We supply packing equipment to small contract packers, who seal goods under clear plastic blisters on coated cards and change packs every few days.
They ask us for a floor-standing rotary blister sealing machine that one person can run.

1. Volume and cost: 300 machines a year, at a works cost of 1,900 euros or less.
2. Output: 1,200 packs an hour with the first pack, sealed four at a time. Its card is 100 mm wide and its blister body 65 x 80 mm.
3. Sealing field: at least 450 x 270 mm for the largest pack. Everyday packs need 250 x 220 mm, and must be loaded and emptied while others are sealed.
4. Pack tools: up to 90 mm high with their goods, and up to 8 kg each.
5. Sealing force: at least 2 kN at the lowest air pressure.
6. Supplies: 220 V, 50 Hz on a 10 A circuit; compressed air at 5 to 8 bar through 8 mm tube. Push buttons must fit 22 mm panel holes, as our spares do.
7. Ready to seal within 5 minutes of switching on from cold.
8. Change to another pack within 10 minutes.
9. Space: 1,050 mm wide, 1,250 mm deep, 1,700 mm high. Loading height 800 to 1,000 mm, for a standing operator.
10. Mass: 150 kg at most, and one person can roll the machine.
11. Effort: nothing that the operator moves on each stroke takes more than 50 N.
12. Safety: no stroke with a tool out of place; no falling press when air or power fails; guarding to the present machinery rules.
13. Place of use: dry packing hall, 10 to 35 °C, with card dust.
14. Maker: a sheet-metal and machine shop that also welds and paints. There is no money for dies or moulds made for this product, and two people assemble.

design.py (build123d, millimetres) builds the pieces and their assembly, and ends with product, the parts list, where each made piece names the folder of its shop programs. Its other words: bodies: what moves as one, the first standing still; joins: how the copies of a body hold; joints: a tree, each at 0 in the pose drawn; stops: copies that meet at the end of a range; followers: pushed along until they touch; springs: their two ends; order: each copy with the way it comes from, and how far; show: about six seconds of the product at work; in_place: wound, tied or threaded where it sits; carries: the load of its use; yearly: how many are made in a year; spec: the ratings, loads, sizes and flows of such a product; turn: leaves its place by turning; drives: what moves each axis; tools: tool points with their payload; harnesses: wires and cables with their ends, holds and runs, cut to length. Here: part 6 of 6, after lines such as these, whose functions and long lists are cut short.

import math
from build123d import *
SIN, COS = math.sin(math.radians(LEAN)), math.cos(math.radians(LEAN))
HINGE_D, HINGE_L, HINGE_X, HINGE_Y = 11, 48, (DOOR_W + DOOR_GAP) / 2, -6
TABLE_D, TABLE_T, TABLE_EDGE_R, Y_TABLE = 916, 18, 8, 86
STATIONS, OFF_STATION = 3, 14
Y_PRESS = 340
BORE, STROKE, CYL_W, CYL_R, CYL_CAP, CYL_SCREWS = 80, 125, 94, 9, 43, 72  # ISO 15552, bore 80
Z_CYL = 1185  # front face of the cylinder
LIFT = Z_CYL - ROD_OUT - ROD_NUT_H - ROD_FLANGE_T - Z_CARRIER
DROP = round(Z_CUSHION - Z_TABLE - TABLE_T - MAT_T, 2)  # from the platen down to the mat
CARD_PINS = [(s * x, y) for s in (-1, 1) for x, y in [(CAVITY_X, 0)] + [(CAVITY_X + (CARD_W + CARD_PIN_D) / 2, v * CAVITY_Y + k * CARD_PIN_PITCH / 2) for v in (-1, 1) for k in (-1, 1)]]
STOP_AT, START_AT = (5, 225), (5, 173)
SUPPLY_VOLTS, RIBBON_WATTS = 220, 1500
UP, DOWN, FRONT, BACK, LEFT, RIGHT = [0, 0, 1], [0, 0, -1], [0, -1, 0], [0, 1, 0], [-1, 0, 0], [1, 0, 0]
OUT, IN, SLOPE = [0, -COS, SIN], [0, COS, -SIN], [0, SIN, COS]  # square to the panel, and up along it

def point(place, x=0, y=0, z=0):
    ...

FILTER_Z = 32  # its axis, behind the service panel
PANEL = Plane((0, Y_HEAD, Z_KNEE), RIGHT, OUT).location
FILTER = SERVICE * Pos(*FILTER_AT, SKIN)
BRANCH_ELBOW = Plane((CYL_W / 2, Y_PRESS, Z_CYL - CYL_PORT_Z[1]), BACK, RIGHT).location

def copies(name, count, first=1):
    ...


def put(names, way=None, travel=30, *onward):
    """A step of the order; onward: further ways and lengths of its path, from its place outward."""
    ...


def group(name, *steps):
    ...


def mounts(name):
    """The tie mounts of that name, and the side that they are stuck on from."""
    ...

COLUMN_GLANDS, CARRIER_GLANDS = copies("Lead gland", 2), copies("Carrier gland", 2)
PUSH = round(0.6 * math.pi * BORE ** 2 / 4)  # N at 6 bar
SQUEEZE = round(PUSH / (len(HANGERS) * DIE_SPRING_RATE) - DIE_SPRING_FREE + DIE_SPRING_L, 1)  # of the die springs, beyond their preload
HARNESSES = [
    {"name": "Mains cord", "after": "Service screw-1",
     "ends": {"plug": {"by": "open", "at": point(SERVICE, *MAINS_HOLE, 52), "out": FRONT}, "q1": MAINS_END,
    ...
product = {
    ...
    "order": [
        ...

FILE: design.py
        group("carrier", put("Carrier-1"), put(copies("Carrier rib", 2), DOWN, 70), put("Carrier pad-1", DOWN, 70), put(copies("Stop screw", 4), UP, 75), put(copies("Stop nut", 4), DOWN, 75),
              put(CARRIER_GLANDS, FRONT, 12, DOWN, 40), put(copies("Carrier gland nut", 2), BACK),
              put(copies("Hanger washer", 4), UP), put(copies("Hanger bolt", 4), UP, 105), put(copies("Die spring", 4), DOWN, 90), put(copies("Seat washer", 4), DOWN),
              put(copies("Hanger nut", 4), DOWN), put("@platen", DOWN)),
        put("@carrier", DOWN, 24, FRONT, 560),
        *[put([f"Rod flange {part}-{k}", f"Rod flange {part}-{k + 2}"], UP, 35, way, 300) for part in ("washer", "bolt") for k, way in ((1, FRONT), (2, RIGHT))],
        # the bushes go over the fitted rods; their screws and the rod flange's are tightened after a stroke by hand
        put(copies("Guide collar", 2), UP), put(copies("Guide rod", 2), UP, 540), put(copies("Guide bush", 2), UP, 340), put(copies("Bush screw", 8), UP, 80),
        # table; thread locker on its bolts
        group("table", put("Table-1"), put(copies("Table insert", 6), DOWN), put(copies("Magnet", STATIONS), DOWN), put("Mat-1", UP)), put("@table", FRONT, 620),
        *[group(f"table bolt {k}", put(f"Table bolt-{k}"), *[put(f"Table {part}-{k}", UP, 35) for part in ("washer", "sleeve", "spring")]) for k in range(1, 7)],
        *[put(f"@table bolt {k}", DOWN, 16.5, way, 540) for way, bolts in ((LEFT, (2, 3)), (FRONT, (1, 4, 5, 6))) for k in bolts],
        # panel
        group("panel", put("Panel-1"), put("Panel stud-1", IN), put("Bond washer-7", IN), put("Bond nut-7", IN), put(*mounts("panel")),
              put(["Ammeter-1", "Ammeter glass-1", "Ammeter needle-1", *copies("Ammeter dial screw", 2)], OUT, 55), put(copies("Ammeter nut", 2), IN, 50),
              put("Selector-1", IN), put("Selector frame-1", OUT), put(copies("Selector screw", 4), OUT), put(["Selector dial-1", "Selector knob-1"], OUT),
              put(["Gauge-1", "Gauge dial-1", "Gauge needle-1", "Gauge bezel-1", "Gauge glass-1"], OUT), put("Gauge elbow-1", IN),
              group("regulator", put(["Regulator-1", "Regulator knob-1"]), put("Regulator elbow-1", LEFT), put("Regulator elbow-2", RIGHT), put("Gauge line elbow-1", [0, -SIN, -COS])),
              put("@regulator", IN, 45), put("Regulator nut-1", OUT, 45),
              put(["Stop button-1", "Stop cap-1"], OUT, 50), put(["Start button-1", "Start cap-1"], OUT, 50), put(copies("Button nut", 2), IN, 50),
              *[put([f"Rocker case-{k}", f"Rocker-{k}"], OUT, 35) for k in (1, 2)],
              *[put([f"Timer-{k}", f"Timer face-{k}", f"Timer knob-{k}", *copies("Timer lamp", 2, 2 * k - 1)], OUT, 80) for k in (1, 2)],
              put(copies("Timer screw", 4), OUT), put(copies("Timer nut", 4), IN, 80), put(*mounts("timer"), 5, IN, 40), put(["Counter-1", "Counter display-1"], OUT, 50)),
        put("@panel", OUT, 90), put(copies("Panel screw", 10), OUT),
        # service panel, covers and door
        group("service panel", put("Service panel-1"), *[put(f"Bond {part}-3", FRONT) for part in ("stud", "washer", "nut")], put(["Air grommet-1", "Mains gland-1"], BACK), put("Mains gland nut-1", FRONT),
              put("Isolator-1", FRONT), put("Isolator plate-1", BACK), put(copies("Isolator screw", 4), BACK), put("Isolator knob-1", BACK),
              group("filter", put(["Filter-1", "Filter bowl-1"]), put("Shutoff valve-1", LEFT), put("Filter elbow-1", RIGHT)),
              put("@filter", BACK), put(copies("Filter screw", 2), BACK, 60), put(copies("Filter nut", 2), FRONT)),
        *[put(f"Bond {part}-4", BACK, 60) for part in ("washer", "nut")], put("@service panel", BACK), put(copies("Service screw", 4), BACK),
        group("ribbon", put("Heating ribbon-1"), put(copies("Contact pin", 2), UP), put(copies("Contact nut", 2), DOWN)),
        group("mould", put("Mould board-1"), put(copies("Mould dowel", 2), DOWN), put(copies("Card pin", len(CARD_PINS)), UP),
              put("Underlay-1", UP), put("@ribbon", UP), put(copies("Contact nut", 2, 3), DOWN), put("Face sheet-1", UP)),
        put("@mould", UP, 80, FRONT, 360),
        put(copies("Duct lid", 2), FRONT), put("Bond washer-2", DOWN), put("Bond nut-2", DOWN), put("Door seal-1", FRONT, 40),
        group("door", put("Door-1"), put(copies("Hinge socket", 2), FRONT), *[put(f"Bond {part}-1", LEFT) for part in ("stud", "washer", "nut")]),
        put("@door", UP, 20) | {"turn": {"at": [HINGE_X, HINGE_Y, 0], "axis": UP, "angle": 150}},
        put(["Lock case-1", "Lock handle-1"], FRONT), put("Lock cam-1", BACK, 60, DOWN, 150, BACK, 660), put(copies("Lock screw", 2), BACK, 60, DOWN, 150, BACK, 660),
        put(copies("Rear cover", 2), BACK), put(copies("Cover washer", 12), BACK), put(copies("Cover screw", 12), BACK),
        put("Hatch-1", UP), put(copies("Hatch washer", 4), UP), put(copies("Hatch screw", 4), UP),
    ],
    "show": [
        {"move": {"press": LIFT, "start": 3}, "seconds": 0.8}, {"move": {"index": OFF_STATION + 120, "start": 0}, "seconds": 1.3},
        {"move": {"press": -DROP - SQUEEZE}, "seconds": 0.8}, {"move": {"press": -DROP - SQUEEZE}, "seconds": 0.6}, {"move": {"press": LIFT}, "seconds": 0.8},
        {"move": {"index": OFF_STATION + 240}, "seconds": 1.3}, {"move": {"press": -DROP - SQUEEZE}, "seconds": 0.8},
    ],
    "harnesses": HARNESSES,
    "carries": [{"on": ["Table-1"], "newtons": 300}],  # three loaded moulds
    "spec": {
        "size": [TABLE_D, 1109, 1522], "grams": 110000,
        "volts": SUPPLY_VOLTS, "watts": RIBBON_WATTS, "hot": {"Heating ribbon-1": 220},  # at work, 3.5 s on the highest tap; 170 C seals; rail timer 1 cuts the pulse at 4 s, and after 6 s it would reach 310
        "work": [{"drive": "press", "by": "fluid", "out": "press", "travel": STROKE, "newtons": 2700, "rated": PUSH}],
        "loads": [{"joint": "press", "newtons": PUSH}, {"in": "Cylinder-1", "bar": 8}],
        "flows": [{"of": "air", "bar": 6, "in": point(FILTER, 70, 0, FILTER_Z), "out": point(BRANCH_ELBOW, z=-5), "bore": 4}],
        "mates": [["Shutoff valve-1", "push-in 8"], ["Cylinder flange-1", "ISO mounting 80", [0, Y_PRESS, Z_CYL], UP],
                  *[["Panel-1", "22 hole", point(PANEL, *at), OUT] for at in (STOP_AT, START_AT)]],
    },
}
